**Subject: Inspection ROV with a working arm, 12 a year**

Hello,

Our crews inspect moorings, intakes and wellheads, and too often find something that they can see but not touch. We need a tethered inspection ROV with a five-function manipulator. We want twelve a year for our own teams. It is a premium product: a lost day at sea costs us more than good parts do.

It works in seawater to 600 m, sealed to IP68. The surface set gives it 400 V DC and at most 5,200 W, through an 18 mm tether with four fibres and an M24 x 1.5 connector. We need 25 kgf of thrust ahead, 20 sideways, and 12 up or down. It should swim neutral and level.

The arm must carry 10 kg at full reach, work 0.5 m beyond the bow, grip things 75 mm across, turn handles with 8 N m and cut rope up to 6.35 mm. It must hold its pose if power fails, yet give way if it snags. Some dives don't need the arm, so it must come off on deck.

The pilot needs a colour view that tilts 50 degrees up and down, a view astern, lights, sonar, heading and depth.

With the arm stowed, it must fit our transport cradle: 1,400 mm long, 800 wide, 850 high. Our handling allowance is 115 kg, ready to dive. The davit hook carries a shackle with a 12 mm pin.

A small subsea workshop will build it. They machine and assemble well, but there is no money for moulds or dies, and two fitters do all the assembly. Anything that we open at sea must be reachable with hand tools.

Regards,
Head of ROV operations

---

**What 600 m and a 10 kg find demand**

1. **Pressure.** 1,025 × 9.81 × 600 gives 6.0 MPa. Of the housings that we make, only the electronics pod and the thruster cans stay dry inside. The junction box, tilt actuator and valve cover are filled with oil at sea pressure, so acetal walls will do.

2. **The arm's moment.** From the shoulder bend to the grip is 510 mm at full reach, so 10 kg asks 98 N × 0.51 m = 50 N m. The links add about 10 N m by estimate. Shoulder and roll must each give 60 N m.

**A vehicle that can leave its arm behind**

3. **Two frames.** The vehicle is complete in itself; the arm, pump and valves sit on a skid below. An arm on the vehicle's own floor would save brackets, but would leave its hydraulics aboard on every dive. The skid comes off after six joining bolts, three post screws, one stud nut and one plug.

4. **The arm folds across the bow.** Stowed straight ahead, it would make the machine 1,660 mm long, against a 1,400 mm cradle. Folded, the length is about 1,240 mm.

5. **Polyethylene plates, 20 mm thick.** HDPE doesn't corrode and floats slightly. The frame's M6 screws pull on steel barrel nuts, since threads cut in HDPE would creep. Windows in the plates save mass and let the jets pass.

**Pushing sideways without a shaft seal**

6. **Six equal thrusters at 11 kgf.** Two thrusters ahead and one across would give 22 and 11 kgf: too little both ways. Four vectored ones, 45° off the keel at the bow and 35° at the stern, give 22 × (0.707 + 0.819) = 34 kgf ahead and 22 × (0.707 + 0.574) = 28 kgf sideways, before shading. Holding the heading sideways takes the stern pair, with its longer lever, down to 282 / 383 = 74 %, which leaves 25 kgf. Two more stand upright.

7. **Magnets drive the propellers.** A rotating seal would face 60 bar and wear. Instead, an eight-pole rotor turns the propeller's magnet ring through a closed titanium can. The can's 1.5 mm wall carries 6.0 × 15 / 1.5 = 60 MPa. The motor is rated at 1.2 N m, which the propeller takes at about 2,200 rpm.

**An arm that holds, and yields**

8. **Hydraulic joints.** The 52 mm gear motor that tilts the camera peaks at 13 N m; an electric shoulder would need almost five times that, in a sealed case at each joint. A cylinder of 25 mm bore with a 10 mm rod pulls 412 mm² × 8 MPa = 3,300 N. The lever never falls below 21 mm, so roll, shoulder and elbow each get 69 N m. The elbow needs only about 33.

9. **Valves.** Pilot-operated checks hold the arm when power fails. Reliefs at 100 bar let a snagged arm give way. At that pressure a cylinder pushes 4.9 kN, and the 16 mm pins bend at about 170 MPa between the cheeks. Between the thicker shoulder plates it is up to 215 MPa, just above annealed 316's 205, so that pin is of duplex stainless, which yields at 450. The 8 mm lever pins are the weak link: 2,455 N × 8.9 mm / 50.3 mm³ = 434 MPa, so they are cold-drawn and need a proof load. Their order names no yield yet; it must ask for A4-80's 600 MPa.

10. **Wrist and jaw.** A 14 mm rack piston turns a pinion of 10 mm pitch radius. Its 70 bar reliefs give 1,070 N, or 10.7 N m before friction. The jaw's piston pulls 1,380 N to grip. Opening wide drives a blade past a hook in the side plate, so cutting needs no sixth function.

**Staying afloat, cool and liftable**

11. **Pod.** An anodised aluminium tube of 180 mm bore has a 7 mm wall at its waist: 2 × 6.0 × 97² / (97² − 90²) = 86 MPa, against 6061-T6's 240; it buckles at about four times 600 m. A bolted shoe leads the thrust converter's heat into the wetted stern lid. At 93 % efficiency, the rated 59 A at 48 V would heat it by 213 W × 0.35 K/W = 75 K. Before release it needs a converter of 97 %, for about 30 K; the tube leaves no room for a thicker shoe.

12. **Foam.** Syntactic foam of 350 kg/m³ lifts 0.67 kg a litre. One float on the deck keeps the lift high; three blocks balance the skid. A lead weight trims it.

13. **Lifting.** Five eyes take the shackle, so the hang can be trimmed. Steel cross bars and tie rods carry the load down to the floor. On an end eye, the nearer bar takes 83 % of 133 kg: 544 N × 86 mm / 1,050 mm³ = 45 MPa.

14. **Camera.** It tilts in a cradle between two uprights. The camera asks up to 1.46 kg × 9.81 × 0.105 m = 1.5 N m; the geared actuator is rated at 10.

**Making a dozen without moulds**

- HDPE plates are routed from sheet. Edge holes are drilled in jigs.
- Ducts and propellers are sintered from nylon powder: 72 propellers a year, in two hands, would not repay moulds. Their hubs are bored true afterwards.
- Housings, cylinders and pins are turned; manifold, wrist block and hangers are milled. Seal bores get lead-ins, and wetted aluminium is hard anodised.
- Skid brackets, bands, jaw plates and fingers are laser-cut.
- Motors, pump, valves, cameras, lamps, sonar, compass, converters, connectors and seals are bought.

**Leads and hoses**

- Each voltage has its own connector key. Each thruster has its own fuse and lead.
- Nine arm hoses share one loop round the shoulder. With the roll cylinder's two, they then run aft beside the rail, clear of the vertical jet.

**Building it with two fitters**

1. Build and leak-test thrusters, tilt actuator, cylinders and pod on the bench.
2. Fit saddles, pod, tie rods, cross bars and the camera cradle with its uprights to the floor.
3. Hang thrusters, lamps and junction box from the deck. Lower it over the camera uprights.
4. Add side frames, float and sonar guard. Wire, fill and bleed the junction box from above.
5. Build the skid with valve pack, pump, bladder, arm and foam.
6. Lower the vehicle on to the skid, bolt it, plug it in and trim it in a tank.

**Opening it at sea**

- The junction box opens through the float's well, with nothing else removed.
- A level thruster comes free of its hanger after its lead is unplugged and its key screw and two cap screws are out.
- Zinc anodes are screwed on outside.

**Against the brief**

- **600 m, IP68:** to be tested in a pressure chamber; the lids' ports raise their stress, which must be worked out first.
- **400 V, 5,200 W:** to be tested. Peak loads are 4,560 W at 48 V and 288 W at 24 V, so converters and tether together must reach 93 %; if they can't, the control board must cap the thrusters.
- **Tether:** met, with an M24 x 1.5 socket for 18 mm and four fibres.
- **Thrust:** to be tested. Frames shade the jets; upward thrust suffers most, at an estimated 15 kgf.
- **Neutral and level:** to be tested in the tank.
- **10 kg at full reach:** missed while swimming. The arm itself is to be tested; the joints give 69 N m before friction, against 60. The claw sags by an estimated 11 mm. A swimming vehicle can't hold that load out: 98 N × 1.1 m = 108 N m, against an estimated righting moment of 69. Heavy finds must be held close and raised by the tether; release waits for the buyer's word on whether that will do. Holding them out in mid-water would take vertical thrusters at the bow, for which 115 kg leaves no room.
- **0.5 m beyond the bow:** met, about 630 mm from the skid's front edge to the middle of the grip.
- **75 mm grip:** met, 84 mm.
- **8 N m at the jaw:** to be tested. If one pinion tooth takes the whole load, it sees 1,070 / (13 × 1.25 × 0.295) = 223 MPa, above annealed 316's 205, so the spindle is of duplex stainless, which yields at 450.
- **6.35 mm rope:** the mouth takes it; cutting is to be tested.
- **Holds, and gives way:** provided by checks and reliefs; to be tested.
- **Arm removable:** met; the bare vehicle needs its own trim.
- **Views and sensors:** met, with 60° of tilt each way, a stern camera, four lamps, sonar, compass and depth sensor.
- **Cradle:** met, at about 1,240 × 704 × 737 mm.
- **115 kg:** missed, at an estimated 133 kg with oil and leads. Before release, 18 kg must come off: through thinner plates, lighter steel parts and bought units, and the foam that these then no longer need. The model doesn't have this saving yet: it still shows the 133 kg vehicle.
- **12 mm shackle pin:** met, with 13 mm eyes.
- **Twelve a year, no moulds or dies:** no part that we make needs a mould or die. Twelve a year isn't shown: the two fitters' hours per vehicle must be worked out.
- **Hand tools at sea, two fitters:** to be tried on the first vehicle.
- **Cost:** not costed.

design.py (build123d, millimetres) builds the pieces and their assembly, and ends with product, the parts list, where each made piece names the folder of its shop programs. Its other words: bodies: what moves as one, the first standing still; joins: how the copies of a body hold; joints: a tree, each at 0 in the pose drawn; stops: copies that meet at the end of a range; loops: pins that close a linkage; couples: gears, screws, belts and cables; cables: drawn only; order: each copy with the way it comes from, and how far; show: about six seconds of the product at work; along: threaded on before the wire is fixed; yearly: how many are made in a year; spec: the ratings, loads, sizes and flows of such a product; drives: what moves each axis; tools: tool points with their payload; balances: it walks, flies, swims or balances. Part 1 of 5:

FILE: design.py
"""Inspection ROV, 600 m, with a five-function hydraulic manipulator skid. Bow toward -y, port toward +x."""
import math

from build123d import *


X, Y, Z = Vector(1, 0, 0), Vector(0, 1, 0), Vector(0, 0, 1)
FOOT = (Align.CENTER, Align.CENTER, Align.MIN)
SIDES = (1, -1)  # port, starboard
PITCH = {3: 0.5, 4: 0.7, 5: 0.8, 6: 1, 8: 1.25, 10: 1.5, 14: 1.5, 16: 1.5, 18: 1.5, 24: 1.5, 30: 1.5, 45: 1.5}
CLEAR = {3: 3.4, 4: 4.5, 5: 5.5, 6: 6.6, 8: 9}
GROOVE = {1.5: (1.2, 2), 2: (1.6, 2.7), 3: (2.4, 4)}  # O-ring cord: depth and width, ISO 3601-2
FACE_GROOVE = (2.3, 4)  # for a 3 mm cord in a face
DRILL_POINT = 140
PLAY = 0.04  # off a shaft or spigot
LEAD_IN = 0.6  # a side, at 30 degrees, on the mouth of a seal's bore
DISC_ANODE, COLLAR_ANODE = (34, 6), (50, 8)  # across and thick

# ---- frame
PLATE, EDGE = 20, 4  # polyethylene sheet, and the round on its edges
INNER = 320  # centre line to the inside of a side frame
OUTER = INNER + PLATE
BASE_Z, SKID_H, FLOOR_Z, DECK_Z = 22, 145, 170, 497
BASE_TOP, FLOOR_TOP, DECK_TOP = BASE_Z + PLATE, FLOOR_Z + PLATE, DECK_Z + PLATE
STATIONS = [-380 + 200 * k for k in range(5)]  # side screws
BARREL_D, BARREL_NUT_L, BARREL_IN, EDGE_HOLE = 16, 18, 22, 36  # barrel nut, its centre from the edge, depth of its screw's hole
SINK_D, SINK, WASHER_T = 13, 8, 1.6  # counterbore for M6 with an ISO 7089 washer
RAIL_TOP, BROW = 215, 495  # the legs stand between these heights
LEGS = (-346, 48, 367)
LEG_FORE = [(16, RAIL_TOP, 14), (27, 292, 35), (-46, 328, 45)]
LEG_AFT = [(50, 345, 40), (102, 308, 45), (88, RAIL_TOP, 10)]
LEG_HOLES = [(0, 428, 50, 64), (6, 352, 38, 48), (52, 308, 30, 30), (61, 260, 34, 42)]  # along, height, wide, high
NAME_TAB = (-90, 133, 462)
BROW_HOLES = [(-392 + 71 * k, 553, 52) for k in range(5)] + [(-38, 548, 42)] + [(22 + 52 * k, 545, 35) for k in range(9)]
FLOOR_HALF = [(68, -322, 15), (139, -492, 15), (302, -492, 20), (INNER, -425, 30), (INNER, 470, 15)]
FLOOR_WINDOWS = [(172, 275, -455, -265), (135, 275, 185, 385)]
FLOOR_BAY = [(108, -195), (280, -195), (280, 116), (88, 116), (88, 16), (136, 16), (136, -66), (108, -66)]  # the vertical thruster's jet passes here
FLOOR_WELLS = [(-52, 52, -190, -70), (-56, 56, 30, 116), (-85, 85, 175, 270), (-100, 100, 335, 425)]
DECK_HALF = [(112, -190, 20), (112, -425, 30), (135, -498, 15), (302, -498, 20), (INNER, -432, 30), (INNER, 465, 15)]
DECK_HANDLE, WING_BOLT = (168, 278, -478, -452), (-293, -470)  # the starboard wing has a spare bolt for a lamp bracket
DECK_WINDOWS = [(180, 280, -150, -60), (48, 120, -155, -75), (235, 280, -5, 105), (52, 280, 175, 240), (84, 145, 260, 345), (165, 280, 358, 435)]  # between the bands that the cross bars carry
DECK_WELLS = [(-280, -160, -400, -255), (-38, 38, -5, 105)]
UPRIGHT_X, UPRIGHT_FOOT, UPRIGHT_HEADS = 129, -320, (-396, -338)
UPRIGHT = [(-361, FLOOR_TOP, 5), (-281, FLOOR_TOP, 5), (-277, 222, 40), (-250, 300, 45), (-308, 345, 40), (-308, DECK_Z, 5),
           (-420, DECK_Z, 5), (-420, 332, 45), (-350, 296, 35), (-350, 232, 80)]
UPRIGHT_HOLES, UPRIGHT_EYE = [(-306, 310, 26), (-304, 262, 36)], (-360, 340, 30)
UPRIGHT_SPARES = [(-360, 453), (-381, 432)]  # screw holes for an instrument bracket
GUARD_X, GUARD_FEET, GUARD_H = 160, (-220, 150), 64
RING_X, RING_Y, RING_Z, RING_BORE, RING_PLAY, RING_R, RING_FEET = 266, 135, 272, 80, 0.1, 52, (-23, 23)
WEIGHT, WEIGHT_HOLES = (150, 22, 20), (-60, 60)
WEIGHTS, TRIM_X, TRIM_Y = [(210, 430)], (30, 150, 270), 430  # as trimmed, and the floor's holes for other trims

# ---- load frame, float, sonar
TIE_X, TIE_Y, TIE_D = 115, (-40, 140), 14
CROSS_BAR, CROSS_BAR_END = (260, 36, 15), 24  # 45 MPa with the vehicle on an end eye
LIFT_Y, LIFT_T, LIFT_L, LIFT_H, LIFT_FOOT, LIFT_BOLT = 50, 4, 210, 152, 42, 29
LIFT_WINDOW, LIFT_WINDOW_R = (-72, 72, 28, 108), 25  # down in the float's well
FLOAT_HALF = [(128, -170, 20), (128, -432, 18), (316, -432, 18), (316, 450, 18)]
FLOAT_H, FLOAT_LOW, FLOAT_STEP, FLOAT_EDGE = 121, 80, (60, 140), 10
HUMP, HUMP_H, HUMP_WELL = (-105, 105, 185, 428), (104, 138), (-61, 61, 210, 392)
LIFT_WELL = (-48, 48, -62, 162)
FLOAT_SCOOP = (20, 40)  # the bevel over the camera's notch: down and aft
SHAFT_D = 140  # the vertical thrusters' shafts through deck and float
FLOAT_BOLTS = [(150, -100, 140), (135, 375, 100)]  # x, y, length of the M8 screw
FLOAT_GRIP = 34  # what that screw needs beyond the foam
DECK_NUT_D = 11
SONAR_AT, SONAR_D, SONAR_H = (225, -345), 76, 186
SONAR_POST_R, SONAR_POST_D, SONAR_POST_H, SONAR_GUARD_D, SONAR_TAB = 58, 18, 195, 146, 44
BEACON_AT, BEACON_H = (-185, 280), 126
COMPASS_Y, COMPASS_D, COMPASS_H, COMPASS_SCREW, COMPASS_LEAD = -116, 60, 60, 20, -14  # in a pocket under the float, away from all motors and the pod's wiring
LEAD_BOOT = 36  # the moulded outlets of sonar and compass reach down through the deck

# ---- thrusters; z runs with the jet from the propeller's plane
FORE_THRUSTER, AFT_THRUSTER, LIFT_THRUSTER = (258, -141, 365), (205, 375, 395), (148, 50)
FORE_VECTOR, AFT_VECTOR = 45, -35  # outboard from the keel: the bow jets leave by the side frames' fore windows
DUCT_HALF, DUCT_LUG_R, DUCT_LUG_T = 35, 85, 10
DUCT = [(62, -15, 30), (71, -DUCT_HALF, 2), (75.5, -DUCT_HALF, 2), (75, 5, 100), (73, DUCT_HALF), (66, DUCT_HALF), (62, 12, 60)]
CAN_R, CAN_NOSE, CAN_TAIL, CAN_WEB, COLLAR = 27, -28, -172, (-50, -55), 20
CAN_THREAD, CAN_SEAL_R, CAP_L = 45, 23, 27
TAIL_R, TAIL_SPIGOT, TAIL_RING, TAIL_SCREW, TAIL_SEAT = 24, 17, 13, 4.5, 26.5  # the push-in cap and its two radial screws
HANGER_AT, HANGER_L, HANGER_WEB, HANGER_FOOT, HANGER_FEET = -85, 40, 10, (56, 12), (38, 24)  # the web stands edge-on to the flow
HANGER_R, HANGER_SCREW, HANGER_HALF, HANGER_SPLIT, HANGER_EAR, HANGER_CAP_L, KEY_BOSS = 31, 37, 42.5, 0.25, 9, 20, (14, 35)  # the clamp lies behind the duct's collar
WAIST_R, KEY_R = 26, 24  # the groove that takes the thrust into the hanger, and the floor of the key screw's hole
COLLAR_FLATS, PRINT_PLAY = 50, 0.25  # across the flats that take the motor's torque into the duct
MOTOR_D, MOTOR_L, MOTOR_BOLT_R = 42, 85, 14
CAN_BORE = MOTOR_D + 0.1  # a slip fit: 100 W of loss cross it to the sea at 15 K, or 1 K with heat paste
PROP_PITCH, BLADES = 110, 4
BLADE = [(16, 28, 5), (32, 38, 4.4), (47, 43, 3.6), (59, 27, 2.6)]  # radius, chord, thickness
BLADE_EDGE = 0.7  # the round on leading and trailing edge
STUB_ROOT, RACE_T, JOURNAL_D, JOURNAL_L = 14, 2, 14, 30  # a ceramic sleeve between two ceramic thrust washers
JOURNAL = (STUB_ROOT + RACE_T, STUB_ROOT + RACE_T + JOURNAL_L)
STUB_END, HUB_SEAT = JOURNAL[1] + RACE_T - 0.5, (JOURNAL[0] + 1.25, JOURNAL[1] - 1.25)
MAGNET_RING = (32, 38, -20, 10)  # 1 clear of the barrier; new bushes let its far end stray 0.14
MAGNET_SEAT = MAGNET_RING[1] + 0.1
CAP_FLAT, CAP_PORT, CAP_ROOM = 25, 9, (14, 15)  # the room for the leads' slack: radius, depth
DRIVER = (14, 18, 26, CAN_WEB[1] - MOTOR_L - CAN_TAIL)  # its plug, back, front and rim, from the tail

# ---- camera tilt, lamps
TILT_Y, TILT_Z, SHELF_Z = -355, 382, 408
SHELF_HALF = [(90, -447, 10), (117, -400, 20), (117, -315, 8)]
LUG_X, LUG_SCREW, TRUNNION_SCREW = 107, 19, 15
TILT_R, TILT_L, TILT_BORE, TILT_PLATE, TILT_SPIGOT = 50, 153, 68, 8, 10
TILT_BOLT_R, TILT_BOLTS, TILT_MOTOR_R, TILT_SINK = 42, (50, 130, 270), 20, 5.5
TILT_PORTS, TILT_FLAT = (30, 125), 48  # lead and oil line, from the can's mouth
TILT_BLEEDS = [(90, TILT_PORTS[1]), (-30, 20)]  # bleed screw on top, and fill screw: angle, and place along the can
CAMERA_Y, CAMERA_Z, CAMERA_R, CAMERA_L = -478, 480, 40, 185
CLAMP_Y, CLAMP_SCREW, CLAMP_EAR = (-412, -345), 61, 18
SADDLE_HOLE, SADDLE_DRAIN = (48, -38), -8  # for a cable tie, and across the screw's hole
LAMP_Z, LAMP_R, HOLDER_R, HOLDER_L, HOLDER_SEAM = 445, 22, 29, 40, (1.5, 0.8)
BOW_LAMP, STERN_LAMP = (274, -428), (75, 432)  # the stern pair and the camera between them

# ---- pod and junction box
POD_Y, POD_L, POD_Z, POD_R, POD_WALL, POD_SEAL_R, POD_LID, POD_SPIGOT = -50, 400, 310, 100, 10, 91, 20, 22
POD_PORTS = [(55 * math.cos(a), 55 * math.sin(a)) for a in (math.radians(22.5 + 45 * k) for k in range(8))] + [(0, -18), (0, 18)]
POD_WAIST_R, POD_WAIST = 97, (64, 72)  # a wall of 7 between the saddles: 85 MPa at 600 m, and it buckles at four times that depth
POD_SCREW_R, ANODE_R = 96, 81
POD_SADDLES, POD_DROP = (0, 300), 55
BAND_T, BAND_W, BAND_SCREW, BAND_TAB, BAND_PAD = 1.5, 20, 18, 28, 4
LINER, LINER_SET = 3, 2.6  # rubber under each band: as cut, and as squeezed
BAND_GAP = 3  # left under each tab to draw the band up
TRAY_W, TRAY_L, TRAY_T, TRAY_LIP, TRAY_SCREW = 166, 305, 3, 26, (75, 18)
MODULES = {"thrust": (110, 200, 52, 115), "service": (100, 70, 30, 262), "fuses": (110, 44, 26, 50), "fibre": (100, 50, 22, 246)}  # wide, long, high, from the stern lid
CONTROL_BOARD, CONTROL_HOLES, CONTROL_AT, STANDOFF = (140, 90), (130, 80), 171, 8
CONTROL_PLUGS = {name: (x, y) for y, names in ((35, ("port bow lamp", "sonar", "fibre", "tilt", "camera", "starboard bow lamp")),
                                               (-35, ("port stern lamp", "depth", "stern camera", "compass", "skid", "starboard stern lamp"))) for x, name in zip(range(-50, 51, 20), names)}
THRUSTER_WAYS = (-3, -2, -1, 1, 2, 3)  # on the fuse block; the skid has the middle one
CONTROL_PLUGS |= {"supply": (60, 12), "return": (-58, 0), "channels": (-10, 24), **{f"thruster {k}": (10 * k - 35, -23) for k in range(1, 7)}}
TRAY_HOLES = [(-72, 74), (-72, 90), (72, 226)]  # for the converters' leads; the 48 V feed and return run side by side
SHOE_L, SHOE_GRIP, SHOE_RIB, SHOE_BOLT = 145, 12, (62, 115, 15), (14, -76)  # the heat shoe under the thrust converter
SHOE_HOLES = [(s * 44, y) for y in (35, 125) for s in SIDES]
HARNESS, HARNESS_PLUG, HARNESS_Z = (80, 20, 20), 12, 15  # the bow lid's socket on the tray's end, and its plug
EARTH_AT = (-56, 56)
BOARD_T = 2.4
JUNCTION_Y, JUNCTION, JUNCTION_SCREWS, JUNCTION_FLOOR = 315, (130, 114, 64), (110, 94), 48
TETHER_Y, JUNCTION_NOSE = -79, (24, -105)  # the tether enters beside the lid, in a nose of the box: its half width and its end
JUNCTION_BORE, JUNCTION_LID, JUNCTION_SPIGOT, JUNCTION_RING, JUNCTION_SCREW_R, JUNCTION_LEAD_IN = 88, 10, 12, 6.5, 50, 1

# ---- skid
SKID_RAIL = [(-436, 0, 14), (470, 0, 20), (470, 64, 20), (430, 68, 14), (430, SKID_H, 8), (-372, SKID_H, 10), (-388, 68, 16), (-436, 60, 18)]
SKID_SLOTS = [(-312, 25, 62, 110), (105, 368, 62, 110)]
BRACKETS, BRACKET_T, BRACKET_LOW, BRACKET_TOP = (-300, 40, 380), 3, (33, 126), 158
SKID_BASE = [(-INNER, 465, 15), (-INNER, -518, 20), (-12, -518, 20), (-12, -345, 15), (265, -345, 15), (265, -460, 18), (194, -460, 12),
             (190, -388, 20), (135, -388, 20), (150, -518, 20), (312, -518, 22), (INNER, -440, 30), (INNER, 465, 15)]
JET_WINDOWS = [(-275, -84, -14, 140), (84, 275, -12, 215)]  # under the vertical thrusters
BASE_WINDOWS = [(-275, -130, -250, -80), (-265, -125, 180, 235), (-275, -105, 295, 425), (-56, 56, -165, -55), (-56, 56, 15, 225), (-35, 25, 285, 425), (55, 115, 285, 425),
                (110, 275, -190, -55), (165, 275, 280, 425)]
POSTS, POST_W = [(-96, -228), (200, -228), (-75, 437)], 50
BOW_BLOCK, BOW_BOLTS = (-8, 256, -378, -275, 118), [(50, -315), (200, -315)]
CENTRE_BLOCK, CENTRE_BOLTS = (-84, 84, -270, 15, 116), [(0, -190), (0, -25)]  # between the vertical jets
SIDE_BLOCK, SIDE_BOLTS = (-215, -108, -325, -18, 116), [(-162, -285), (-162, -50)]  # bears arm and valve pack, and levels the skid
BLOCK_BOLTS = BOW_BOLTS + CENTRE_BOLTS + SIDE_BOLTS
BLOCK_SEAT = 86  # the bolts' washers lie this high in the foam
PUMP_X, PUMP_Y, PUMP_Z, PUMP_R, PUMP_L, PUMP_SADDLES, PUMP_DROP = 245, -120, 100, 45, 470, (-30, 250), 25
BLADDER_AT, BLADDER, BLADDER_HOLES = (40, 355), (200, 200, 78), (178, 178)
VALVE_AT, MANIFOLD, VALVE_COVER_H, VALVE_WALL, VALVE_ROOF = (-195, 215), (200, 110, 36), 84, 10, 6
HOSE_LANE, HOSE_PITCH, FILTER_L = (-296, 75), 7, 70  # the arm's hoses pass the vertical jet along the rail
VALVES = [-64 + 32 * k for k in range(5)]
SERVICE, SERVICE_Z, GALLERY, GALLERY_Z, DRAIN_X = 8, 29, 15, 13, 84
VALVE_SCREW, VALVE_H, COVER_SCREWS, MANIFOLD_FEET = 30, 32, (188, 98), [(-48, 40), (48, 40)]
RELIEF_H, COVER_EAR, COVER_CORNER, COVER_RING, COVER_BLEED, BLEED_BOSS = 15, 15, 12, 3.8, (5, 10), 7  # the O-ring lies COVER_RING outside the cover's room
VALVE_BOARD, VALVE_HOLES, VALVE_STANDOFF, VALVE_PLUGS, VALVE_SUPPLY, VALVE_SOCKET_Y = (174, 66), (165, 54), 55, (-20, 40), (-20, 22), -24
PARK_AT, PARK_H = (173, -487), 58

# ---- arm
ROLL, SHOULDER, ELBOW = 3.5, 79, 41  # as stowed
ROLL_RANGE, SHOULDER_RANGE, ELBOW_RANGE, WRIST_RANGE = (-5, 85), (-8, 82), (-20, 70), (-90, 90)
BOOM_X, BOOM_Z, SHOULDER_Y, BOOM_D, BOOM_L = -260, 91, -641, 30, 229
BOX_Y, BOX_T, BOX_SPAN, BOX_H, BOX_SCREWS = -438, 25, (-50, 200), 96, (-38, 38, 187)
BOX_STUD, STUD_L, BOX_SEAM = 125, 190, (1, 0.4)  # the stud that ties the aft shoulder plate to the floor
ARM_BEARER, BEARER_Y = (40, 15), (-300, -210)  # wide and thick, and its screws aft of the shoulder plates
GAP, CHEEK_T, BRACE_T = 58, 10, 3  # between the shoulder plates, and between the cheeks
UPPER_L, ELBOW_ANCHOR, SHOULDER_ANCHOR, ROLL_ANCHOR = 212, (46, 107), (168, -3), (167, 15)
ARM_PINS = [(0, 0), (UPPER_L, 0), SHOULDER_ANCHOR, ELBOW_ANCHOR]
CHEEK = [(-44, -23, 28), (178, -56, 55), (258, 0, 23), (32, 147, 25)]
BRACE = [(-24, -15, 14), (266, -15, 15), (40, 130, 15)]
BRACE_WINDOWS = [[(2, 22, 3), (17, -7, 3), (68, -7, 3), (42, 94, 3), (34, 94, 2)],
                 [(76, -7, 3), (156, -7, 3), (163, 10, 6), (176, 33, 3), (61, 107, 3), (51, 93, 3)],
                 [(181, -7, 2), (197, -7, 2), (203, 16, 2), (183, 29, 2), (173, 11, 2)]]
PIN_D, LEVER_PIN, KNUCKLE, FORK, ANCHOR_EYE = 16, 8, 36, 16, 26  # at its reliefs' 100 bar a cylinder, 4.9 kN, bends its pins at 170 MPa, and the roll's anchor pin at 215
BUSH_PLAY = 0.15  # on the bore of a pivot bush, which closes 0.06 when pressed in
LEVER, ROLL_LEVER, SHOULDER_LEVER, ELBOW_LEVER = 32, 124, 115, 41.5  # radius, and angles on the boom and forearm
HEAD_BACK, HEAD_SEAT, HEAD_PIN, CRANK_PIN, CRANK_ROOT = -66, -32, -49, 17, 4
HEAD_ANODE = (-46, 41, 0)
BORE, BARREL_R, BARREL_L, ROD_D, CYLINDER_PORTS, PORT_FLAT = 25, 19, 112, 10, (24, 88), 18.3
GLAND_BORE, GLAND_THREAD, BORE_END = 26.5, 30, 82.5  # the rod-side port opens into the gland's wider bore, where the piston's ring, 25.8 across, passes it freely
ROD_SEAL, ROD_WIPER, JAW_WIPER = (16, 4), (16, 3, 4.5), (10, 2.5, 3.5)  # outside, wide, and wide over the lip
ROD_L, LONG_ROD_L, EYE_L = 82.5, 112.5, 20  # between the shoulders
ROD_BUSH_L, CYLINDER_ANODES = 15, (102, 102, 15)  # each barrel's anode, from its anchor
FOREARM_L, WRIST_OFFSET, FOREARM_SCREWS, FOREARM_SEAT, FOREARM_ROOT = 82, 53, (-2, 19), 62, 37
BLOCK_L, BLOCK_W, BLOCK_Z, LID_T = 56, 130, (-30, 32), 4
LID_SCREWS = [(x, y) for x in (9, 47) for y in (-56, 56)]
HOSE_PORTS, HOSE_Z = [-27.5 + 18.5 * k for k in range(5)], 23.5
DOWNCOMERS = [(37, -48.7, 41), (7, -7, 30), (26.5, 7, 30), (37, 28, 32), (43.5, 48.7, 40)]  # roll, jaw open, jaw shut, drain, roll: x, y, depth
CROSSWAYS = [(-1, 37, HOSE_Z, 37.5), (1, 37, 2, 54.5)]  # first hose to its downcomer, drain to the pinion's room: side, x, z, depth
MODULE, TEETH, PINION, RACK_X, RACK_D, RACK_L, RACK_PITCH_LINE, BACKLASH = 1.25, 16, (35, 48), 41, 14, 67, 2.5, 0.08
RACK_Z, RACK_FLAT, RACK_GAPS = -(MODULE * TEETH / 2 + RACK_PITCH_LINE), 51, 13
PINION_ROOM, SPINDLE_LAND, GRIP_BORE_END, RACK_PLUG, RACK_PORT = 24, 16.8, 24.2, 18, 17  # the land is wider than the grip piston's ring, which so clears the oilway
RACK_PLUG_L, RACK_PLUG_COLLAR, RACK_PLUG_RING, RACK_STOP = 12, (24, 5), 19, (8, 3.7)  # the rack's stop noses meet the seated plugs after a quarter turn each way
NOSE_BORE, NOSE_BUSH_L, PINION_BUSH_L = 16.4, 12, 10  # the spindle runs in the nose's two bushes, and clears its bore
NOSE_START = PINION[1] + 2.2  # behind the pinion's thrust race and washer
SPINDLE_D, NOSE_FLANGE, NOSE_SCREW, JAW_X = 16, 56, 23, 116
CLAW_SEAT, DOG_D = 16, 4  # the spindle's length in the claw base, and the cross hole for the two dog points that drive it
JAW_BASE, JAW_PLATE_T, JAW_BOLTS, HOOK_PINS = (20, 56, 40), 5, [(10, -20), (10, 20)], [(40, -54), (56, -59)]
FINGER_X, FINGER_Y, FINGER_T, FINGER_LEVELS, FINGER_TIE, JAW_STROKE = 40, 24, 4, (12, -11), (55, 4), (-5.5, 6.5)
FINGER = [(-11, 11, 9), (-11, -10, 8), (-8, -34, 6), (8, -34, 6), (10, -13, 6), (24, -4, 10), (64, -3, 1), (69, 1, 3), (76, 0, 6), (86, -5, 1), (89, -2, 1), (72, 11, 25)]
CUTTER_T, CUTTER_PIN, CUTTER_BEVEL = 3.8, (20, 3), 35
CUTTER_HEEL, CUTTER_ANGLE, CUTTER_L, HOOK_LIP = (15, -18), 15, 16, -46  # the rope goes in between edge and lip while the jaw is shut
JAW_PLATE = [(0, 29, 3), (0, -29, 3), (36, -64, 8), (60, -72, 10), (74, -56, 10), (73, HOOK_LIP, 2), (67, HOOK_LIP, 1), (66, -50, 3.2), (58, -49, 3.2), (56, -10, 20), (50, 35, 10), (28, 35, 10)]


# ---------------------------------------------------------------- features
def polar(r, degrees):
    return r * math.cos(math.radians(degrees)), r * math.sin(math.radians(degrees))


def corners(size):
    return [(i * size[0] / 2, j * size[1] / 2) for i in SIDES for j in SIDES]


def mirrored(half):
    """A symmetric outline from its port half."""
    return half + [(-p[0], *p[1:]) for p in reversed(half)]


def outline(points):
    """A closed sketch through corners (u, v), or (u, v, radius) where one is rounded."""
    with BuildSketch() as sketch:
        Polygon(*[p[:2] for p in points], align=None)
        for u, v, radius in (p for p in points if len(p) == 3):
            fillet(sketch.vertices().sort_by_distance((u, v, 0))[0], radius)
    return sketch.sketch


def window(u0, u1, v0, v1, radius=12):
    return outline([(u0, v0, radius), (u1, v0, radius), (u1, v1, radius), (u0, v1, radius)])


def bay(points):
    return outline([(*p, 12) for p in points])


def paired(windows):
    return windows + [(-u1, -u0, v0, v1) for u0, u1, v0, v1 in windows]


def turn(profile, mode=Mode.ADD):
    """Revolves a profile of (radius, z) about z."""
    revolve(Plane.XZ * outline(profile), Axis.Z, mode=mode)


def ring_groove(r, z, cord, way=1, outward=False):
    """Profile corners of an O-ring groove about z, for a profile that runs the given way along z."""
    depth, width = GROOVE[cord]
    root = r + depth if outward else r - depth
    return [(r, z - way * width / 2), (root, z - way * width / 2), (root, z + way * width / 2), (r, z + way * width / 2)]


def block(x, y, z, mode=Mode.ADD):
    with Locations((sum(x) / 2, sum(y) / 2, sum(z) / 2)):
        Box(abs(x[1] - x[0]), abs(y[1] - y[0]), abs(z[1] - z[0]), mode=mode)


def boss(spots, way, d, length, mode=Mode.ADD):
    with Locations(*[Plane(spot, z_dir=way) for spot in spots]):
        Cylinder(d / 2, length, align=FOOT, mode=mode)


def drill(spots, way, d, depth, point=False):
    boss(spots, way, d, depth, Mode.SUBTRACT)
    if point:
        with Locations(*[Plane(Vector(spot) + way * depth, z_dir=way) for spot in spots]):
            Cone(d / 2, 0, d / 2 / math.tan(math.radians(DRILL_POINT / 2)), align=FOOT, mode=Mode.SUBTRACT)


def tap(spots, way, d, depth, pilot=None):
    """Blind threads, with the tapping drill's hole three pitches deeper."""
    drill(spots, way, d, depth)
    drill(spots, way, round(d - PITCH[d] + 0.01, 1), pilot or depth + 3 * PITCH[d], point=True)


def lead_in(mouth, way, d, wider=LEAD_IN):
    with Locations(Plane(mouth, z_dir=way)):
        Cone(d / 2 + wider, d / 2 - wider, 2 * wider * math.sqrt(3), align=FOOT, mode=Mode.SUBTRACT)


def hexagon(across, z0, z1, mode=Mode.ADD):
    extrude(Plane.XY.offset(z0) * outline([polar(across / math.sqrt(3), 60 * k) for k in range(6)]), z1 - z0, mode=mode)


def round_edges(part, radius=EDGE):
    levels = part.edges().group_by(Axis.Z)
    fillet(levels[0] + levels[-1], radius)


def barrel_seats(spots, way):
    """At each spot on a plate's edge: the screw's hole, and across it the barrel nut's, whose drained floor sets the thread in line."""
    seats = [Vector(*spot, PLATE) + way * BARREL_IN for spot in spots]
    drill(seats, -Z, BARREL_D, BARREL_NUT_L)
    drill(seats, -Z, 5, PLATE)
    drill([(*spot, PLATE / 2) for spot in spots], way, CLEAR[6], EDGE_HOLE, point=True)


def at(spot, way=Z, across=None):
    return Plane(spot, x_dir=across, z_dir=way).location


def spot(frame, *xyz):
    return (frame * Pos(*xyz)).position


def heading(frame, way):
    return spot(frame, *way) - frame.position


# ---------------------------------------------------------------- frames of the mechanisms
LEVEL_THRUSTERS = ((FORE_THRUSTER, FORE_VECTOR), (AFT_THRUSTER, AFT_VECTOR))
THRUSTERS = [at((s * x, y, z), Vector(polar(1, 90 - s * vector)), -Z) for (x, y, z), vector in LEVEL_THRUSTERS for s in SIDES]
THRUSTERS += [at((s * LIFT_THRUSTER[0], LIFT_THRUSTER[1], DECK_Z - DUCT_HALF), Z, -Y) for s in SIDES]
HANGERS = [t * Pos(0, 0, HANGER_AT) * Rot(0, 0, 90) for t in THRUSTERS[:4]]
LIFT_DUCTS = [t * Rot(0, 0, -90 * s) for t, s in zip(THRUSTERS[4:], SIDES)]
HOLDERS = [at((s * BOW_LAMP[0], BOW_LAMP[1], LAMP_Z), -Y, X) for s in SIDES] + [at((s * STERN_LAMP[0], STERN_LAMP[1], LAMP_Z), Y, -X) for s in (*SIDES, 0)]
TILT = at((-UPRIGHT_X - PLATE / 2, TILT_Y, TILT_Z), -X, -Y)
TILT_CAN = TILT * Pos(0, 0, TILT_PLATE)
TRUNNIONS = [at((s * (LUG_X - PLATE / 2), TILT_Y, TILT_Z), X * s, Y * s) for s in SIDES]
POD_LIDS = [at((0, POD_Y, POD_Z), -Y, X), at((0, POD_Y + POD_L, POD_Z), Y, -X)]
TRAY = Pos(0, POD_Y + POD_L - POD_SPIGOT, POD_Z) * Rot(0, 0, 180)
JUNCTION_BOX = at((0, JUNCTION_Y, DECK_Z), -Z, -X)
COMPASS = Pos(0, COMPASS_Y, DECK_TOP)
VALVE_PACK = Pos(*VALVE_AT, BASE_TOP)
VALVE_FACE = VALVE_PACK * Pos(0, 0, MANIFOLD[2])

BOOM = Pos(BOOM_X, SHOULDER_Y, BOOM_Z) * Rot(0, ROLL, 0) * Rot(0, 0, -90)
CRANK = at((BOOM_X, BOX_Y, BOOM_Z), -Y, X) * Rot(0, 0, ROLL_LEVER - ROLL)
UPPER = BOOM * Rot(0, 0, SHOULDER)
FORE = UPPER * Pos(UPPER_L, 0, 0) * Rot(0, 0, ELBOW)
WRIST = FORE * Pos(FOREARM_L, WRIST_OFFSET, 0)
SPINDLE = WRIST * at((0, 0, 0), X, -Z)
JAW = WRIST * Pos(JAW_X, 0, 0)
FINGERS = [JAW * Rot(flip, 0, 0) * Pos(FINGER_X, FINGER_Y, 0) for flip in (0, 180)]
ARM_UP, ALONG, ACROSS = heading(BOOM, Z), heading(FORE, X), heading(FORE, Y)

# The cylinders of roll, shoulder and elbow: z from anchor to lever pin, y along the pins, ports toward x.
ANCHORS = [Vector(BOOM_X + ROLL_ANCHOR[0], BOX_Y, BOOM_Z + ROLL_ANCHOR[1]), spot(UPPER, *SHOULDER_ANCHOR), spot(UPPER, *ELBOW_ANCHOR)]
LEVER_PINS = [spot(CRANK, LEVER, 0), spot(BOOM, *polar(LEVER, SHOULDER_LEVER)), spot(FORE, *polar(LEVER, ELBOW_LEVER))]
PIN_WAYS = [-Y, ARM_UP, -ARM_UP]
CYLINDERS = [at(a, p - a, w.cross(p - a)) for a, p, w in zip(ANCHORS, LEVER_PINS, PIN_WAYS)]
EYES = [c * Pos(0, 0, (p - a).length) for c, a, p in zip(CYLINDERS, ANCHORS, LEVER_PINS)]
PISTONS = [e * Pos(0, 0, -EYE_L - length) for e, length in zip(EYES, (ROD_L, ROD_L, LONG_ROD_L))]

# Hole patterns that several pieces share
TIES = [(s * TIE_X, y) for y in TIE_Y for s in SIDES]
LIFT_BOLTS = [(s * LIFT_BOLT, y) for y in TIE_Y for s in SIDES]
UPRIGHT_TOPS = [(s * UPRIGHT_X, y) for s in SIDES for y in UPRIGHT_HEADS]
LONG_FEET = [(s * UPRIGHT_X, UPRIGHT_FOOT) for s in SIDES] + [(s * GUARD_X, y) for s in SIDES for y in GUARD_FEET]
CROSS_FEET = [(s * RING_X + x, RING_Y) for s in SIDES for x in RING_FEET]
WEIGHT_BOLTS = [(x + u, y) for x, y in WEIGHTS for u in WEIGHT_HOLES]
TRIM_HOLES = [(s * x, TRIM_Y) for s in SIDES for x in TRIM_X]
DECK_NUTS = [(s * x, y) for x, y, _ in FLOAT_BOLTS for s in SIDES]
POD_BOLTS = [(s * (POD_R + BAND_SCREW), y) for y in POD_SADDLES for s in SIDES]
PUMP_BOLTS = [(PUMP_X + s * (PUMP_R + BAND_SCREW), y) for y in PUMP_SADDLES for s in SIDES]
HANGER_BOLTS = [tuple(spot(h, x, 0, z))[:2] for h in HANGERS for x, z in corners(HANGER_FEET)]
DUCT_BOLTS = [tuple(spot(d, *polar(DUCT_LUG_R, 120 * k)))[:2] for d in LIFT_DUCTS for k in range(3)]
HOLDER_BOLTS = [tuple(h.position)[:2] for h in HOLDERS]
JUNCTION_BOLTS = [(x, JUNCTION_Y + y) for x, y in corners(JUNCTION_SCREWS)]
SONAR_POSTS = [tuple(Vector(SONAR_AT) + Vector(polar(SONAR_POST_R, 45 + 90 * k)))[:2] for k in range(4)]
SONAR_BOLTS = [(SONAR_AT[0] + s * 26, SONAR_AT[1]) for s in SIDES]
COMPASS_BOLTS = [(s * COMPASS_SCREW, COMPASS_Y) for s in SIDES]
BOX_BOLTS = [(BOOM_X + x, BOX_Y + s * (GAP + BOX_T) / 2) for s in SIDES for x in BOX_SCREWS]
STUD_AT = (BOOM_X + BOX_STUD, BOX_Y + (GAP + BOX_T) / 2)
BEARER_X = BOOM_X + BOX_SCREWS[0]
BEARER_SCREWS = [(BEARER_X, y) for y in BEARER_Y]
BOX_NUTS = [p for p in BOX_BOLTS if p[0] != BEARER_X]
MANIFOLD_BOLTS = [(VALVE_AT[0] + x, VALVE_AT[1] + y) for x, y in MANIFOLD_FEET]
BLADDER_BOLTS = [(BLADDER_AT[0] + x, BLADDER_AT[1] + y) for x, y in corners(BLADDER_HOLES)]
SERVICE_PORTS = [(x + s * SERVICE, -MANIFOLD[1] / 2, SERVICE_Z) for x in VALVES for s in (-1, 1)]
DRAIN_PORT = (DRAIN_X, -MANIFOLD[1] / 2, GALLERY_Z)


# ---------------------------------------------------------------- frame
def make_side_frame():
    def moved(edge, y):
        return [(y + u, v, r) for u, v, r in edge]

    fore, middle, aft = LEGS
    front, back = LEG_FORE[-1][0], LEG_AFT[0][0]
    tab_fore, tab_aft, tab_low = NAME_TAB
    with BuildPart() as side:
        with BuildSketch():
            add(outline([(-420, SKID_H, 30), (482, SKID_H, 32), (482, RAIL_TOP - 10, 22), *moved(LEG_AFT, aft)[::-1], (aft + back, BROW, 10), (472, BROW, 22), (472, 575, 22),
                         (0, 575, 150), (-85, 595, 150), (-434, 595, 30), (-434, BROW, 26), (fore + front, BROW, 10), *moved(LEG_FORE, fore)[::-1], (-420, RAIL_TOP, 30)]))
            add(outline([*moved(LEG_AFT, fore), *moved(LEG_FORE, middle), (middle + front, tab_low, 10), (tab_fore, tab_low, 18), (tab_fore, BROW, 10), (fore + back, BROW, 10)]), mode=Mode.SUBTRACT)
            add(outline([*moved(LEG_AFT, middle), *moved(LEG_FORE, aft), (aft + front, BROW, 10), (tab_aft, BROW, 10), (tab_aft, tab_low, 18), (middle + back, tab_low, 10)]), mode=Mode.SUBTRACT)
        extrude(amount=PLATE)
        round_edges(side)
        with BuildSketch():
            for u, v, wide, high in LEG_HOLES:
                with Locations(*[(y + u, v) for y in LEGS]):
                    if high > wide:
                        SlotOverall(high, wide, rotation=90)
                    else:
                        Circle(wide / 2)
            for u, v, d in BROW_HOLES:
                with Locations((u, v)):
                    Circle(d / 2)
        extrude(amount=PLATE, mode=Mode.SUBTRACT)
        cut = set(side.edges(Select.LAST))
        rims = side.edges().filter_by(lambda edge: edge in cut).group_by(Axis.Z)
        chamfer(rims[0] + rims[-1], EDGE / 2)  # the lightening holes' edges are bevelled
        drill([(y, z + PLATE / 2) for y in STATIONS for z in (FLOOR_Z, DECK_Z)] + [(y, BRACKET_TOP) for y in BRACKETS], Z, CLEAR[6], PLATE)
    return side.part


def side_seats():
    for s in SIDES:
        barrel_seats([(s * INNER, y) for y in STATIONS], X * -s)


def make_floor():
    with BuildPart() as floor:
        with BuildSketch():
            add(outline(mirrored(FLOOR_HALF)))
            add([window(*w) for w in paired(FLOOR_WINDOWS) + FLOOR_WELLS], mode=Mode.SUBTRACT)
            add([bay([(s * x, y) for x, y in FLOOR_BAY[::s]]) for s in SIDES], mode=Mode.SUBTRACT)
        extrude(amount=PLATE)
        round_edges(floor)
        side_seats()
        drill(LONG_FEET + CROSS_FEET + TRIM_HOLES + POD_BOLTS + POSTS + [STUD_AT], Z, CLEAR[6], PLATE)
        drill(TIES, Z, CLEAR[8], PLATE)
    return floor.part


def junction_hatch():
    """The junction box's lid and the tether connector stand in this opening of the deck."""
    with BuildSketch() as hatch:
        Circle(JUNCTION_SCREW_R + 9)
        with Locations((0, TETHER_Y / 2)):
            SlotCenterToCenter(-TETHER_Y, 44, rotation=90)
        fillet(hatch.vertices().filter_by_position(Axis.Y, TETHER_Y + 1, -JUNCTION_SCREW_R), 10)
    return hatch.sketch


def make_deck():
    sunk = UPRIGHT_TOPS + HANGER_BOLTS + DUCT_BOLTS + HOLDER_BOLTS + JUNCTION_BOLTS
    with BuildPart() as deck:
        with BuildSketch():
            add(outline(mirrored(DECK_HALF)))
            add([window(*w) for w in paired([DECK_HANDLE, *DECK_WINDOWS]) + DECK_WELLS], mode=Mode.SUBTRACT)
            with Locations(*[(s * LIFT_THRUSTER[0], LIFT_THRUSTER[1]) for s in SIDES]):
                Circle(SHAFT_D / 2 - EDGE, mode=Mode.SUBTRACT)
            with Locations((0, JUNCTION_Y)):
                add(junction_hatch(), mode=Mode.SUBTRACT)
            with Locations((-BEACON_AT[0], BEACON_AT[1])):
                Circle(23, mode=Mode.SUBTRACT)
        extrude(amount=PLATE)
        round_edges(deck)
        side_seats()
        drill(sunk + SONAR_POSTS + SONAR_BOLTS + COMPASS_BOLTS + [BEACON_AT, WING_BOLT], Z, CLEAR[6], PLATE)
        drill([(*p, PLATE) for p in sunk], -Z, SINK_D, SINK)
        drill(LIFT_BOLTS, Z, CLEAR[8], PLATE)
        drill(DECK_NUTS, Z, DECK_NUT_D, PLATE)
        drill(TIES + [SONAR_AT, (0, COMPASS_Y + COMPASS_LEAD)], Z, BARREL_D, PLATE)
    return deck.part


def upright_blank(holes):
    with BuildPart() as upright:
        with BuildSketch():
            add(outline(UPRIGHT))
            for u, v, d in holes:
                with Locations((u, v)):
                    Circle(d / 2, mode=Mode.SUBTRACT)
        extrude(amount=PLATE)
        round_edges(upright)
        barrel_seats([(UPRIGHT_FOOT, FLOOR_TOP)], Y)
        barrel_seats([(y, DECK_Z) for y in UPRIGHT_HEADS], -Y)
        drill([(TILT_Y, TILT_Z)], Z, 23, PLATE)  # seat of a 20 x 23 flanged bush
    return upright.part


def make_port_upright():
    with BuildPart() as upright:
        add(upright_blank([*UPRIGHT_HOLES, UPRIGHT_EYE]))
        drill(UPRIGHT_SPARES, Z, CLEAR[8], PLATE)
    return upright.part


def make_starboard_upright():
    bolts = [Vector(TILT_Y, TILT_Z, PLATE) + Vector(polar(TILT_BOLT_R, a)) for a in TILT_BOLTS]
    with BuildPart() as upright:
        add(upright_blank(UPRIGHT_HOLES))
        drill(bolts, -Z, CLEAR[6], PLATE)
        drill(bolts, -Z, SINK_D, SINK)
    return upright.part


def make_guard_rail():
    fore, aft = GUARD_FEET
    with BuildPart() as rail:
        extrude(outline([(fore - 20, 0, 5), (fore + 20, 0, 5), (fore + 20, 38, 18), (aft - 20, 38, 18), (aft - 20, 0, 5), (aft + 20, 0, 5), (aft + 20, GUARD_H, 28), (fore - 20, GUARD_H, 28)]), PLATE)
        round_edges(rail)
        barrel_seats([(y, 0) for y in GUARD_FEET], Y)
    return rail.part


def make_ring_bracket():
    low = FLOOR_TOP - RING_Z
    with BuildPart() as ring:
        with BuildSketch():
            add(outline([(-42, low, 5), (42, low, 5), (42, -40, 30), (RING_R, -15, 40), (RING_R, RING_R, 50), (-RING_R, RING_R, 50), (-RING_R, -15, 40), (-42, -40, 30)]))
            Circle(RING_BORE / 2, mode=Mode.SUBTRACT)
        extrude(amount=PLATE)
        round_edges(ring)
        barrel_seats([(x, low) for x in RING_FEET], Y)
        drill([(0, RING_R, PLATE / 2)], -Y, 6, 14)
    return ring.part


def post(d, length, thread, depth):
    """A round bar tapped at both ends."""
    with BuildPart() as bar:
        Cylinder(d / 2, length, align=FOOT)
        chamfer(bar.edges().filter_by(GeomType.CIRCLE), 0.5)
        tap([(0, 0, 0)], Z, thread, depth)
        tap([(0, 0, length)], -Z, thread, depth)
    return bar.part


def make_tie_rod():
    return post(TIE_D, DECK_Z - CROSS_BAR[2] - FLOOR_TOP, 8, 18)


def make_cross_bar():
    length, width, thickness = CROSS_BAR
    with BuildPart() as bar:
        extrude(outline(mirrored([(LIFT_FOOT, -width / 2, 60), (length / 2, -CROSS_BAR_END / 2, 8), (length / 2, CROSS_BAR_END / 2, 8), (LIFT_FOOT, width / 2, 60)])), thickness)
        drill([(s * TIE_X, 0) for s in SIDES], Z, CLEAR[8], thickness)
        drill([(s * LIFT_BOLT, 0) for s in SIDES], Z, 8, thickness)
    return bar.part


LIFT_EYES = [(30 * k, LIFT_H - 16) for k in range(-2, 3)]  # for a 12 mm shackle pin, whose head passes over the float; the choice of hole trims the hang


def make_lift_cheek():
    with BuildPart() as cheek:
        extrude(Plane.XZ * outline([(0, 0, 10), (LIFT_FOOT, 0), (LIFT_FOOT, LIFT_T), (LIFT_T, LIFT_T, 6), (LIFT_T, LIFT_H), (0, LIFT_H)]), LIFT_L / 2, both=True)
        fillet(cheek.edges().filter_by(Axis.X).group_by(Axis.Z)[-1], 30)
        extrude(Plane.YZ * window(*LIFT_WINDOW, LIFT_WINDOW_R), LIFT_T, mode=Mode.SUBTRACT)
        drill([(0, y, z) for y, z in LIFT_EYES], X, 13, LIFT_T)
        drill([(LIFT_BOLT, y - LIFT_Y) for y in TIE_Y], Z, CLEAR[8], LIFT_T)
    return cheek.part


def make_hump():
    _, _, fore, aft = HUMP
    with BuildPart() as hump:
        extrude(window(*HUMP, 70), HUMP_H[1] + 1)
        split(bisect_by=Plane((0, fore, HUMP_H[0]), z_dir=(0, HUMP_H[0] - HUMP_H[1], aft - fore)), keep=Keep.BOTTOM)
        fillet(hump.faces().sort_by(Axis.Z)[-1].edges(), FLOAT_EDGE)
    return hump.part


def make_float():
    with BuildPart() as foam:
        extrude(outline(mirrored(FLOAT_HALF)), FLOAT_H + 1)
        extrude(Plane.YZ * outline([(-500, FLOAT_H), (FLOAT_STEP[0], FLOAT_H, 40), (FLOAT_STEP[1], FLOAT_LOW, 40), (500, FLOAT_LOW), (500, 200), (-500, 200)]), OUTER, both=True, mode=Mode.SUBTRACT)
        walls = foam.faces().filter_by(lambda face: abs(face.normal_at().Z) < 0.01)
        fillet([edge for wall in walls for edge in wall.edges() if edge.bounding_box().min.Z > 1], FLOAT_EDGE)
        add(make_hump())
        extrude(window(*HUMP_WELL, 58), 200, mode=Mode.SUBTRACT)
        extrude(window(*LIFT_WELL), 200, mode=Mode.SUBTRACT)
        drill([(s * LIFT_THRUSTER[0], LIFT_THRUSTER[1]) for s in SIDES], Z, SHAFT_D, 200)
        drill([SONAR_AT] + [(s * BEACON_AT[0], BEACON_AT[1]) for s in SIDES], Z, SONAR_D + 4, 200)
        drill(SONAR_POSTS, Z, SONAR_POST_D + 2, 200)
        extrude(Pos(*SONAR_AT, FLOAT_H - PLATE) * sonar_collar_outline(1), PLATE, mode=Mode.SUBTRACT)
        (notch_x, notch_y, _), (down, aft) = FLOAT_HALF[0], FLOAT_SCOOP
        with BuildSketch(Plane.XY.offset(FLOAT_H - down)):
            with Locations((0, notch_y - FLOAT_EDGE)):
                SlotOverall(2 * (notch_x - aft), 2 * FLOAT_EDGE)
        extrude(amount=down + 1, taper=-math.degrees(math.atan2(aft, down)), mode=Mode.SUBTRACT)
        drill([(0, COMPASS_Y)], Z, COMPASS_D + 6, COMPASS_H + 3)
        for x, y, length in FLOAT_BOLTS:
            drill([(s * x, y) for s in SIDES], Z, 11, 200)
            drill([(s * x, y, length - FLOAT_GRIP) for s in SIDES], Z, 28, 100)
    return foam.part


def make_sonar_post():
    return post(SONAR_POST_D, SONAR_POST_H, 6, 18)


def sonar_collar_outline(play=0):
    with BuildSketch() as sketch:
        Circle(SONAR_GUARD_D / 2 + play)
        Rectangle(FLOAT_HALF[-1][0] - SONAR_AT[0] + play, SONAR_TAB + 2 * play, align=(Align.MIN, Align.CENTER))
        fillet(sketch.vertices().group_by(Axis.X)[-2], 8 - play)
    return sketch.sketch


def make_sonar_collar():
    """Let into the float, it steadies the guard's posts; a set screw in its tab clamps it to the sonar."""
    with BuildPart() as collar:
        extrude(sonar_collar_outline(), PLATE)
        drill([(0, 0)], Z, SONAR_D + 1, PLATE)
        drill([Vector(p) - Vector(SONAR_AT) for p in SONAR_POSTS], Z, SONAR_POST_D + 0.5, PLATE)
        drill([(0, 0, PLATE / 2)], X, 6, SONAR_GUARD_D)
        drill([(SONAR_D / 2 + 20, 0, PLATE / 2)], X, 8, SONAR_GUARD_D)
    return collar.part


def make_sonar_guard():
    with BuildPart() as guard:
        Cylinder(SONAR_GUARD_D / 2, PLATE, align=FOOT)
        round_edges(guard)
        drill([Vector(p) - Vector(SONAR_AT) for p in SONAR_POSTS], Z, CLEAR[6], PLATE)
    return guard.part


# ---------------------------------------------------------------- thrusters
CAN_RING = 4.5  # the O-ring's depth in the nose
CAN_CORE = CAN_THREAD - PITCH[CAN_THREAD]


def can_mouth(z, way):
    """Seal bore, M45 x 1.5 and its relief, from the mouth at z inward"""
    seal, thread = CAN_SEAL_R, CAN_THREAD / 2
    return [(r, z + way * s) for r, s in [(seal + 0.6, 0), (seal, 1), (seal, 9), (thread, 9), (thread, 18), (seal, 18), (seal, 21), (CAN_CORE / 2, 21)]]


def can_spigot(z, way):
    """What screws into that mouth, from its shoulder at z"""
    seal, thread = CAN_SEAL_R - PLAY / 2, CAN_THREAD / 2
    return [(r, z + way * s) for r, s in [(seal, 0), *ring_groove(seal, CAN_RING, 2), (seal, 8), (thread - 1.2, 8), (thread - 1.2, 11), (thread, 11), (thread, 17), (thread - 1, 18)]]


def make_thruster_housing():
    waist = [(r, HANGER_AT + s * (HANGER_L / 2 + 0.3)) for r, s in ((CAN_R, 1), (WAIST_R, 1), (WAIST_R, -1), (CAN_R, -1))]
    tail = [(r, CAN_TAIL + z) for r, z in ((TAIL_R + 0.5, 0), (TAIL_R, 0.5), (TAIL_R, 8), (CAN_SEAL_R, 10), (CAN_SEAL_R, TAIL_SPIGOT + 0.5), (CAN_BORE / 2, TAIL_SPIGOT + 3))]
    with BuildPart() as housing:
        turn([(CAN_R - 1, CAN_NOSE), (CAN_R - 1, CAN_NOSE - COLLAR), (CAN_R, CAN_NOSE - COLLAR), *waist, (CAN_R, CAN_TAIL), *tail,
              (CAN_BORE / 2, CAN_WEB[1]), (11, CAN_WEB[1]), (11, CAN_WEB[0]), (CAN_CORE / 2, CAN_WEB[0]), *can_mouth(CAN_NOSE, -1)[::-1]])
        drill([(*polar(MOTOR_BOLT_R, 90 * k), CAN_WEB[0]) for k in range(4)], -Z, CLEAR[3], 5)
        drill([(KEY_R, 0, HANGER_AT)], X, DOG_D + 0.2, 3)
        for s in SIDES:
            block((s * COLLAR_FLATS / 2, s * CAN_R), (-CAN_R, CAN_R), (CAN_NOSE - COLLAR, CAN_NOSE), Mode.SUBTRACT)
            drill([(0, s * TAIL_SEAT, CAN_TAIL + TAIL_SCREW)], Y * s, 6.5, 1)  # left bare: the screws bond the can to its cap's anode
            drill([(0, s * TAIL_SEAT, CAN_TAIL + TAIL_SCREW)], Y * -s, CLEAR[3], 4)
    return housing.part


def make_thruster_barrier():
    """The closed can between the two magnet rotors, with the propeller's stub axle"""
    stub = 5 - PLAY / 2
    with BuildPart() as barrier:
        turn([(0, STUB_END), (stub - 0.5, STUB_END), (stub, STUB_END - 0.5), (stub, STUB_ROOT), (14.5, STUB_ROOT), (15, STUB_ROOT - 0.5), (15, CAN_NOSE + 6), (28, CAN_NOSE + 6), (29, CAN_NOSE + 5),
              (29, CAN_NOSE), *can_spigot(CAN_NOSE, -1), (18, CAN_NOSE - 18), (18, CAN_NOSE), (13.5, CAN_NOSE), (13.5, 10), (0, 10)])
        tap([(0, 0, STUB_END)], -Z, 5, 12)
        drill([(s * 24, 0, CAN_NOSE + 6) for s in SIDES], -Z, 3.5, 3, point=True)  # for a pin spanner
    return barrier.part


def make_thruster_cap():
    """It is pushed straight in, so that its leads don't twist."""
    skirt, seal, (room, deep) = TAIL_R - 0.1, CAN_SEAL_R - PLAY / 2, CAP_ROOM
    with BuildPart() as cap:
        turn([(0, -CAP_L), (CAN_R, -CAP_L, 6), (CAN_R, 0), (skirt, 0), (skirt, 7.5), (seal, 7.5), *ring_groove(seal, TAIL_RING, 2), (seal, TAIL_SPIGOT - 1), (seal - 0.6, TAIL_SPIGOT),
              (room, TAIL_SPIGOT), (room, -deep), (0, -deep)])
        block((CAP_FLAT, CAN_R), (-CAN_R, CAN_R), (-CAP_L, 0), Mode.SUBTRACT)
        drill([(CAP_FLAT, 0, -CAP_PORT)], -X, 10, 16)
        tap([(0, 0, -CAP_L)], Z, 5, 7.5)
        for s in SIDES:
            tap([(0, s * TAIL_R, TAIL_SCREW)], Y * -s, 3, 6.5)
    return cap.part

def make_duct():
    with BuildPart() as duct:
        turn(DUCT)
        turn([(0, CAN_NOSE), (32, CAN_NOSE), (32, CAN_NOSE - COLLAR, 3), (0, CAN_NOSE - COLLAR)])
        with BuildSketch(Plane.XY.offset(CAN_NOSE)):
            Circle(CAN_R - 1 + PRINT_PLAY)
            Rectangle(COLLAR_FLATS + 2 * PRINT_PLAY, 2 * CAN_R, mode=Mode.INTERSECT)
        extrude(amount=-COLLAR, mode=Mode.SUBTRACT)
        for k in range(4):
            extrude(Rot(0, 0, 45 + 90 * k) * (Plane.XZ * outline([(30, -44), (71, -31), (67, -19), (30, -29)])), 2.5, both=True)
    return duct.part


def make_vertical_duct():
    lugs = [(*polar(DUCT_LUG_R, 120 * k), DUCT_HALF) for k in range(3)]
    with BuildPart() as duct:
        add(make_duct(), rotation=(0, 0, 90))
        with BuildSketch(Plane.XY.offset(DUCT_HALF)):
            with PolarLocations(DUCT_LUG_R - 4, 3):
                RectangleRounded(26, 24, 5)
        extrude(amount=-DUCT_LUG_T)
        drill(lugs, -Z, CLEAR[6], DUCT_LUG_T)
    return duct.part


def make_blade():
    with BuildPart() as blade:
        for r, chord, thickness in BLADE:
            with BuildSketch(Plane.YZ.offset(r) * Rot(0, 0, math.degrees(math.atan(PROP_PITCH / (2 * math.pi * r))))):
                end = chord / 2 - BLADE_EDGE
                with BuildLine():
                    for s in SIDES:
                        ThreePointArc((-end, s * BLADE_EDGE), (0, s * thickness / 2), (end, s * BLADE_EDGE))
                        ThreePointArc((s * end, BLADE_EDGE), (s * chord / 2, 0), (s * end, -BLADE_EDGE))
                make_face()
        loft()
    return blade.part


def make_right_propeller():
    blade, (bore, _, fore, aft) = make_blade(), MAGNET_RING
    with BuildPart() as propeller:
        turn([(0, fore), (22, fore), (22, 30, 12), (14, HUB_SEAT[1]), (0, HUB_SEAT[1])])
        with PolarLocations(0, BLADES, start_angle=45):
            add(blade)
        drill([(0, 0, fore)], Z, MAGNET_SEAT, aft - fore)
        drill([(0, 0, fore)], Z, bore + 1, HUB_SEAT[0] - fore)
        drill([(0, 0, 0)], Z, JOURNAL_D + 2, JOURNAL[1])  # seat of two flanged bushes: one flange bears the thrust ahead, the other astern
    return propeller.part


def make_left_propeller():
    with BuildPart() as propeller:
        add(make_right_propeller())
        mirror(about=Plane.XZ, mode=Mode.REPLACE)
    return propeller.part


def clamp_half(stem, corner, *more):
    """Half a ring with two ears, and a stem (wide, high) on its crown; its inside corners have this radius."""
    wide, high = stem
    with BuildSketch() as half:
        Circle(HANGER_R)
        add([window(-HANGER_HALF, HANGER_HALF, -HANGER_EAR, HANGER_EAR, 1), window(-wide / 2, wide / 2, 0, high, 1), *more])
        split(bisect_by=Plane.ZX.offset(HANGER_SPLIT))
        fillet(half.vertices().filter_by(lambda v: abs(math.hypot(v.X, v.Y) - HANGER_R) < 0.01 and v.Y > 1), corner)
        Circle(WAIST_R, mode=Mode.SUBTRACT)
    return half.sketch


def hanger(high):
    """A thin strut from the deck to the can's waist; 11 kgf of thrust pull on a foot screw with 220 N, and the thruster sways at 55 Hz, above its propeller's 37."""
    wide, thick = HANGER_FOOT
    with BuildPart() as strut:
        with BuildSketch() as sketch:
            add(clamp_half((HANGER_WEB, high - 1), 6.5, window(-wide / 2, wide / 2, high - thick, high, 1)))
            fillet(sketch.vertices().sort_by_distance((0, high - thick, 0))[:2], 6.5)
        extrude(amount=HANGER_L / 2, both=True)
        drill([(x, high, z) for x, z in corners(HANGER_FEET)], -Y, 6, thick)
        drill([(s * HANGER_SCREW, 0, 0) for s in SIDES], Y, 5, HANGER_EAR)
    return strut.part


def make_thruster_hanger():
    return hanger(DECK_Z - AFT_THRUSTER[2])


def make_bow_hanger():
    return hanger(DECK_Z - FORE_THRUSTER[2])


def make_hanger_cap():
    """Its bare threads and the key screw bond the hanger to the can's anode."""
    with BuildPart() as cap:
        extrude(clamp_half(KEY_BOSS, 3.5), HANGER_CAP_L / 2, both=True)
        drill([(s * HANGER_SCREW, 0, 0) for s in SIDES], Y, CLEAR[5], HANGER_EAR)
        drill([(0, 0, 0)], Y, 6, KEY_BOSS[1])
    return cap.part


# ---------------------------------------------------------------- camera tilt and lamps
def make_camera_shelf():
    with BuildPart() as shelf:
        extrude(outline(mirrored(SHELF_HALF)), PLATE)
        round_edges(shelf)
        drill([(s * CLAMP_SCREW, y) for s in SIDES for y in CLAMP_Y] + [(s * LUG_X, TILT_Y + t * LUG_SCREW) for s in SIDES for t in SIDES], Z, CLEAR[6], PLATE)
    return shelf.part


def make_shelf_lug():
    high = SHELF_Z - TILT_Z
    with BuildPart() as lug:
        extrude(outline([(-28, high, 2), (-23, -23, 20), (23, -23, 20), (28, high, 2)]), PLATE)
        drill([(0, 0)], Z, 20, PLATE)
        drill([(s * TRUNNION_SCREW, 0) for s in SIDES], Z, 5, PLATE)
        tap([(s * LUG_SCREW, high, PLATE / 2) for s in SIDES], -Y, 6, 17)
    return lug.part
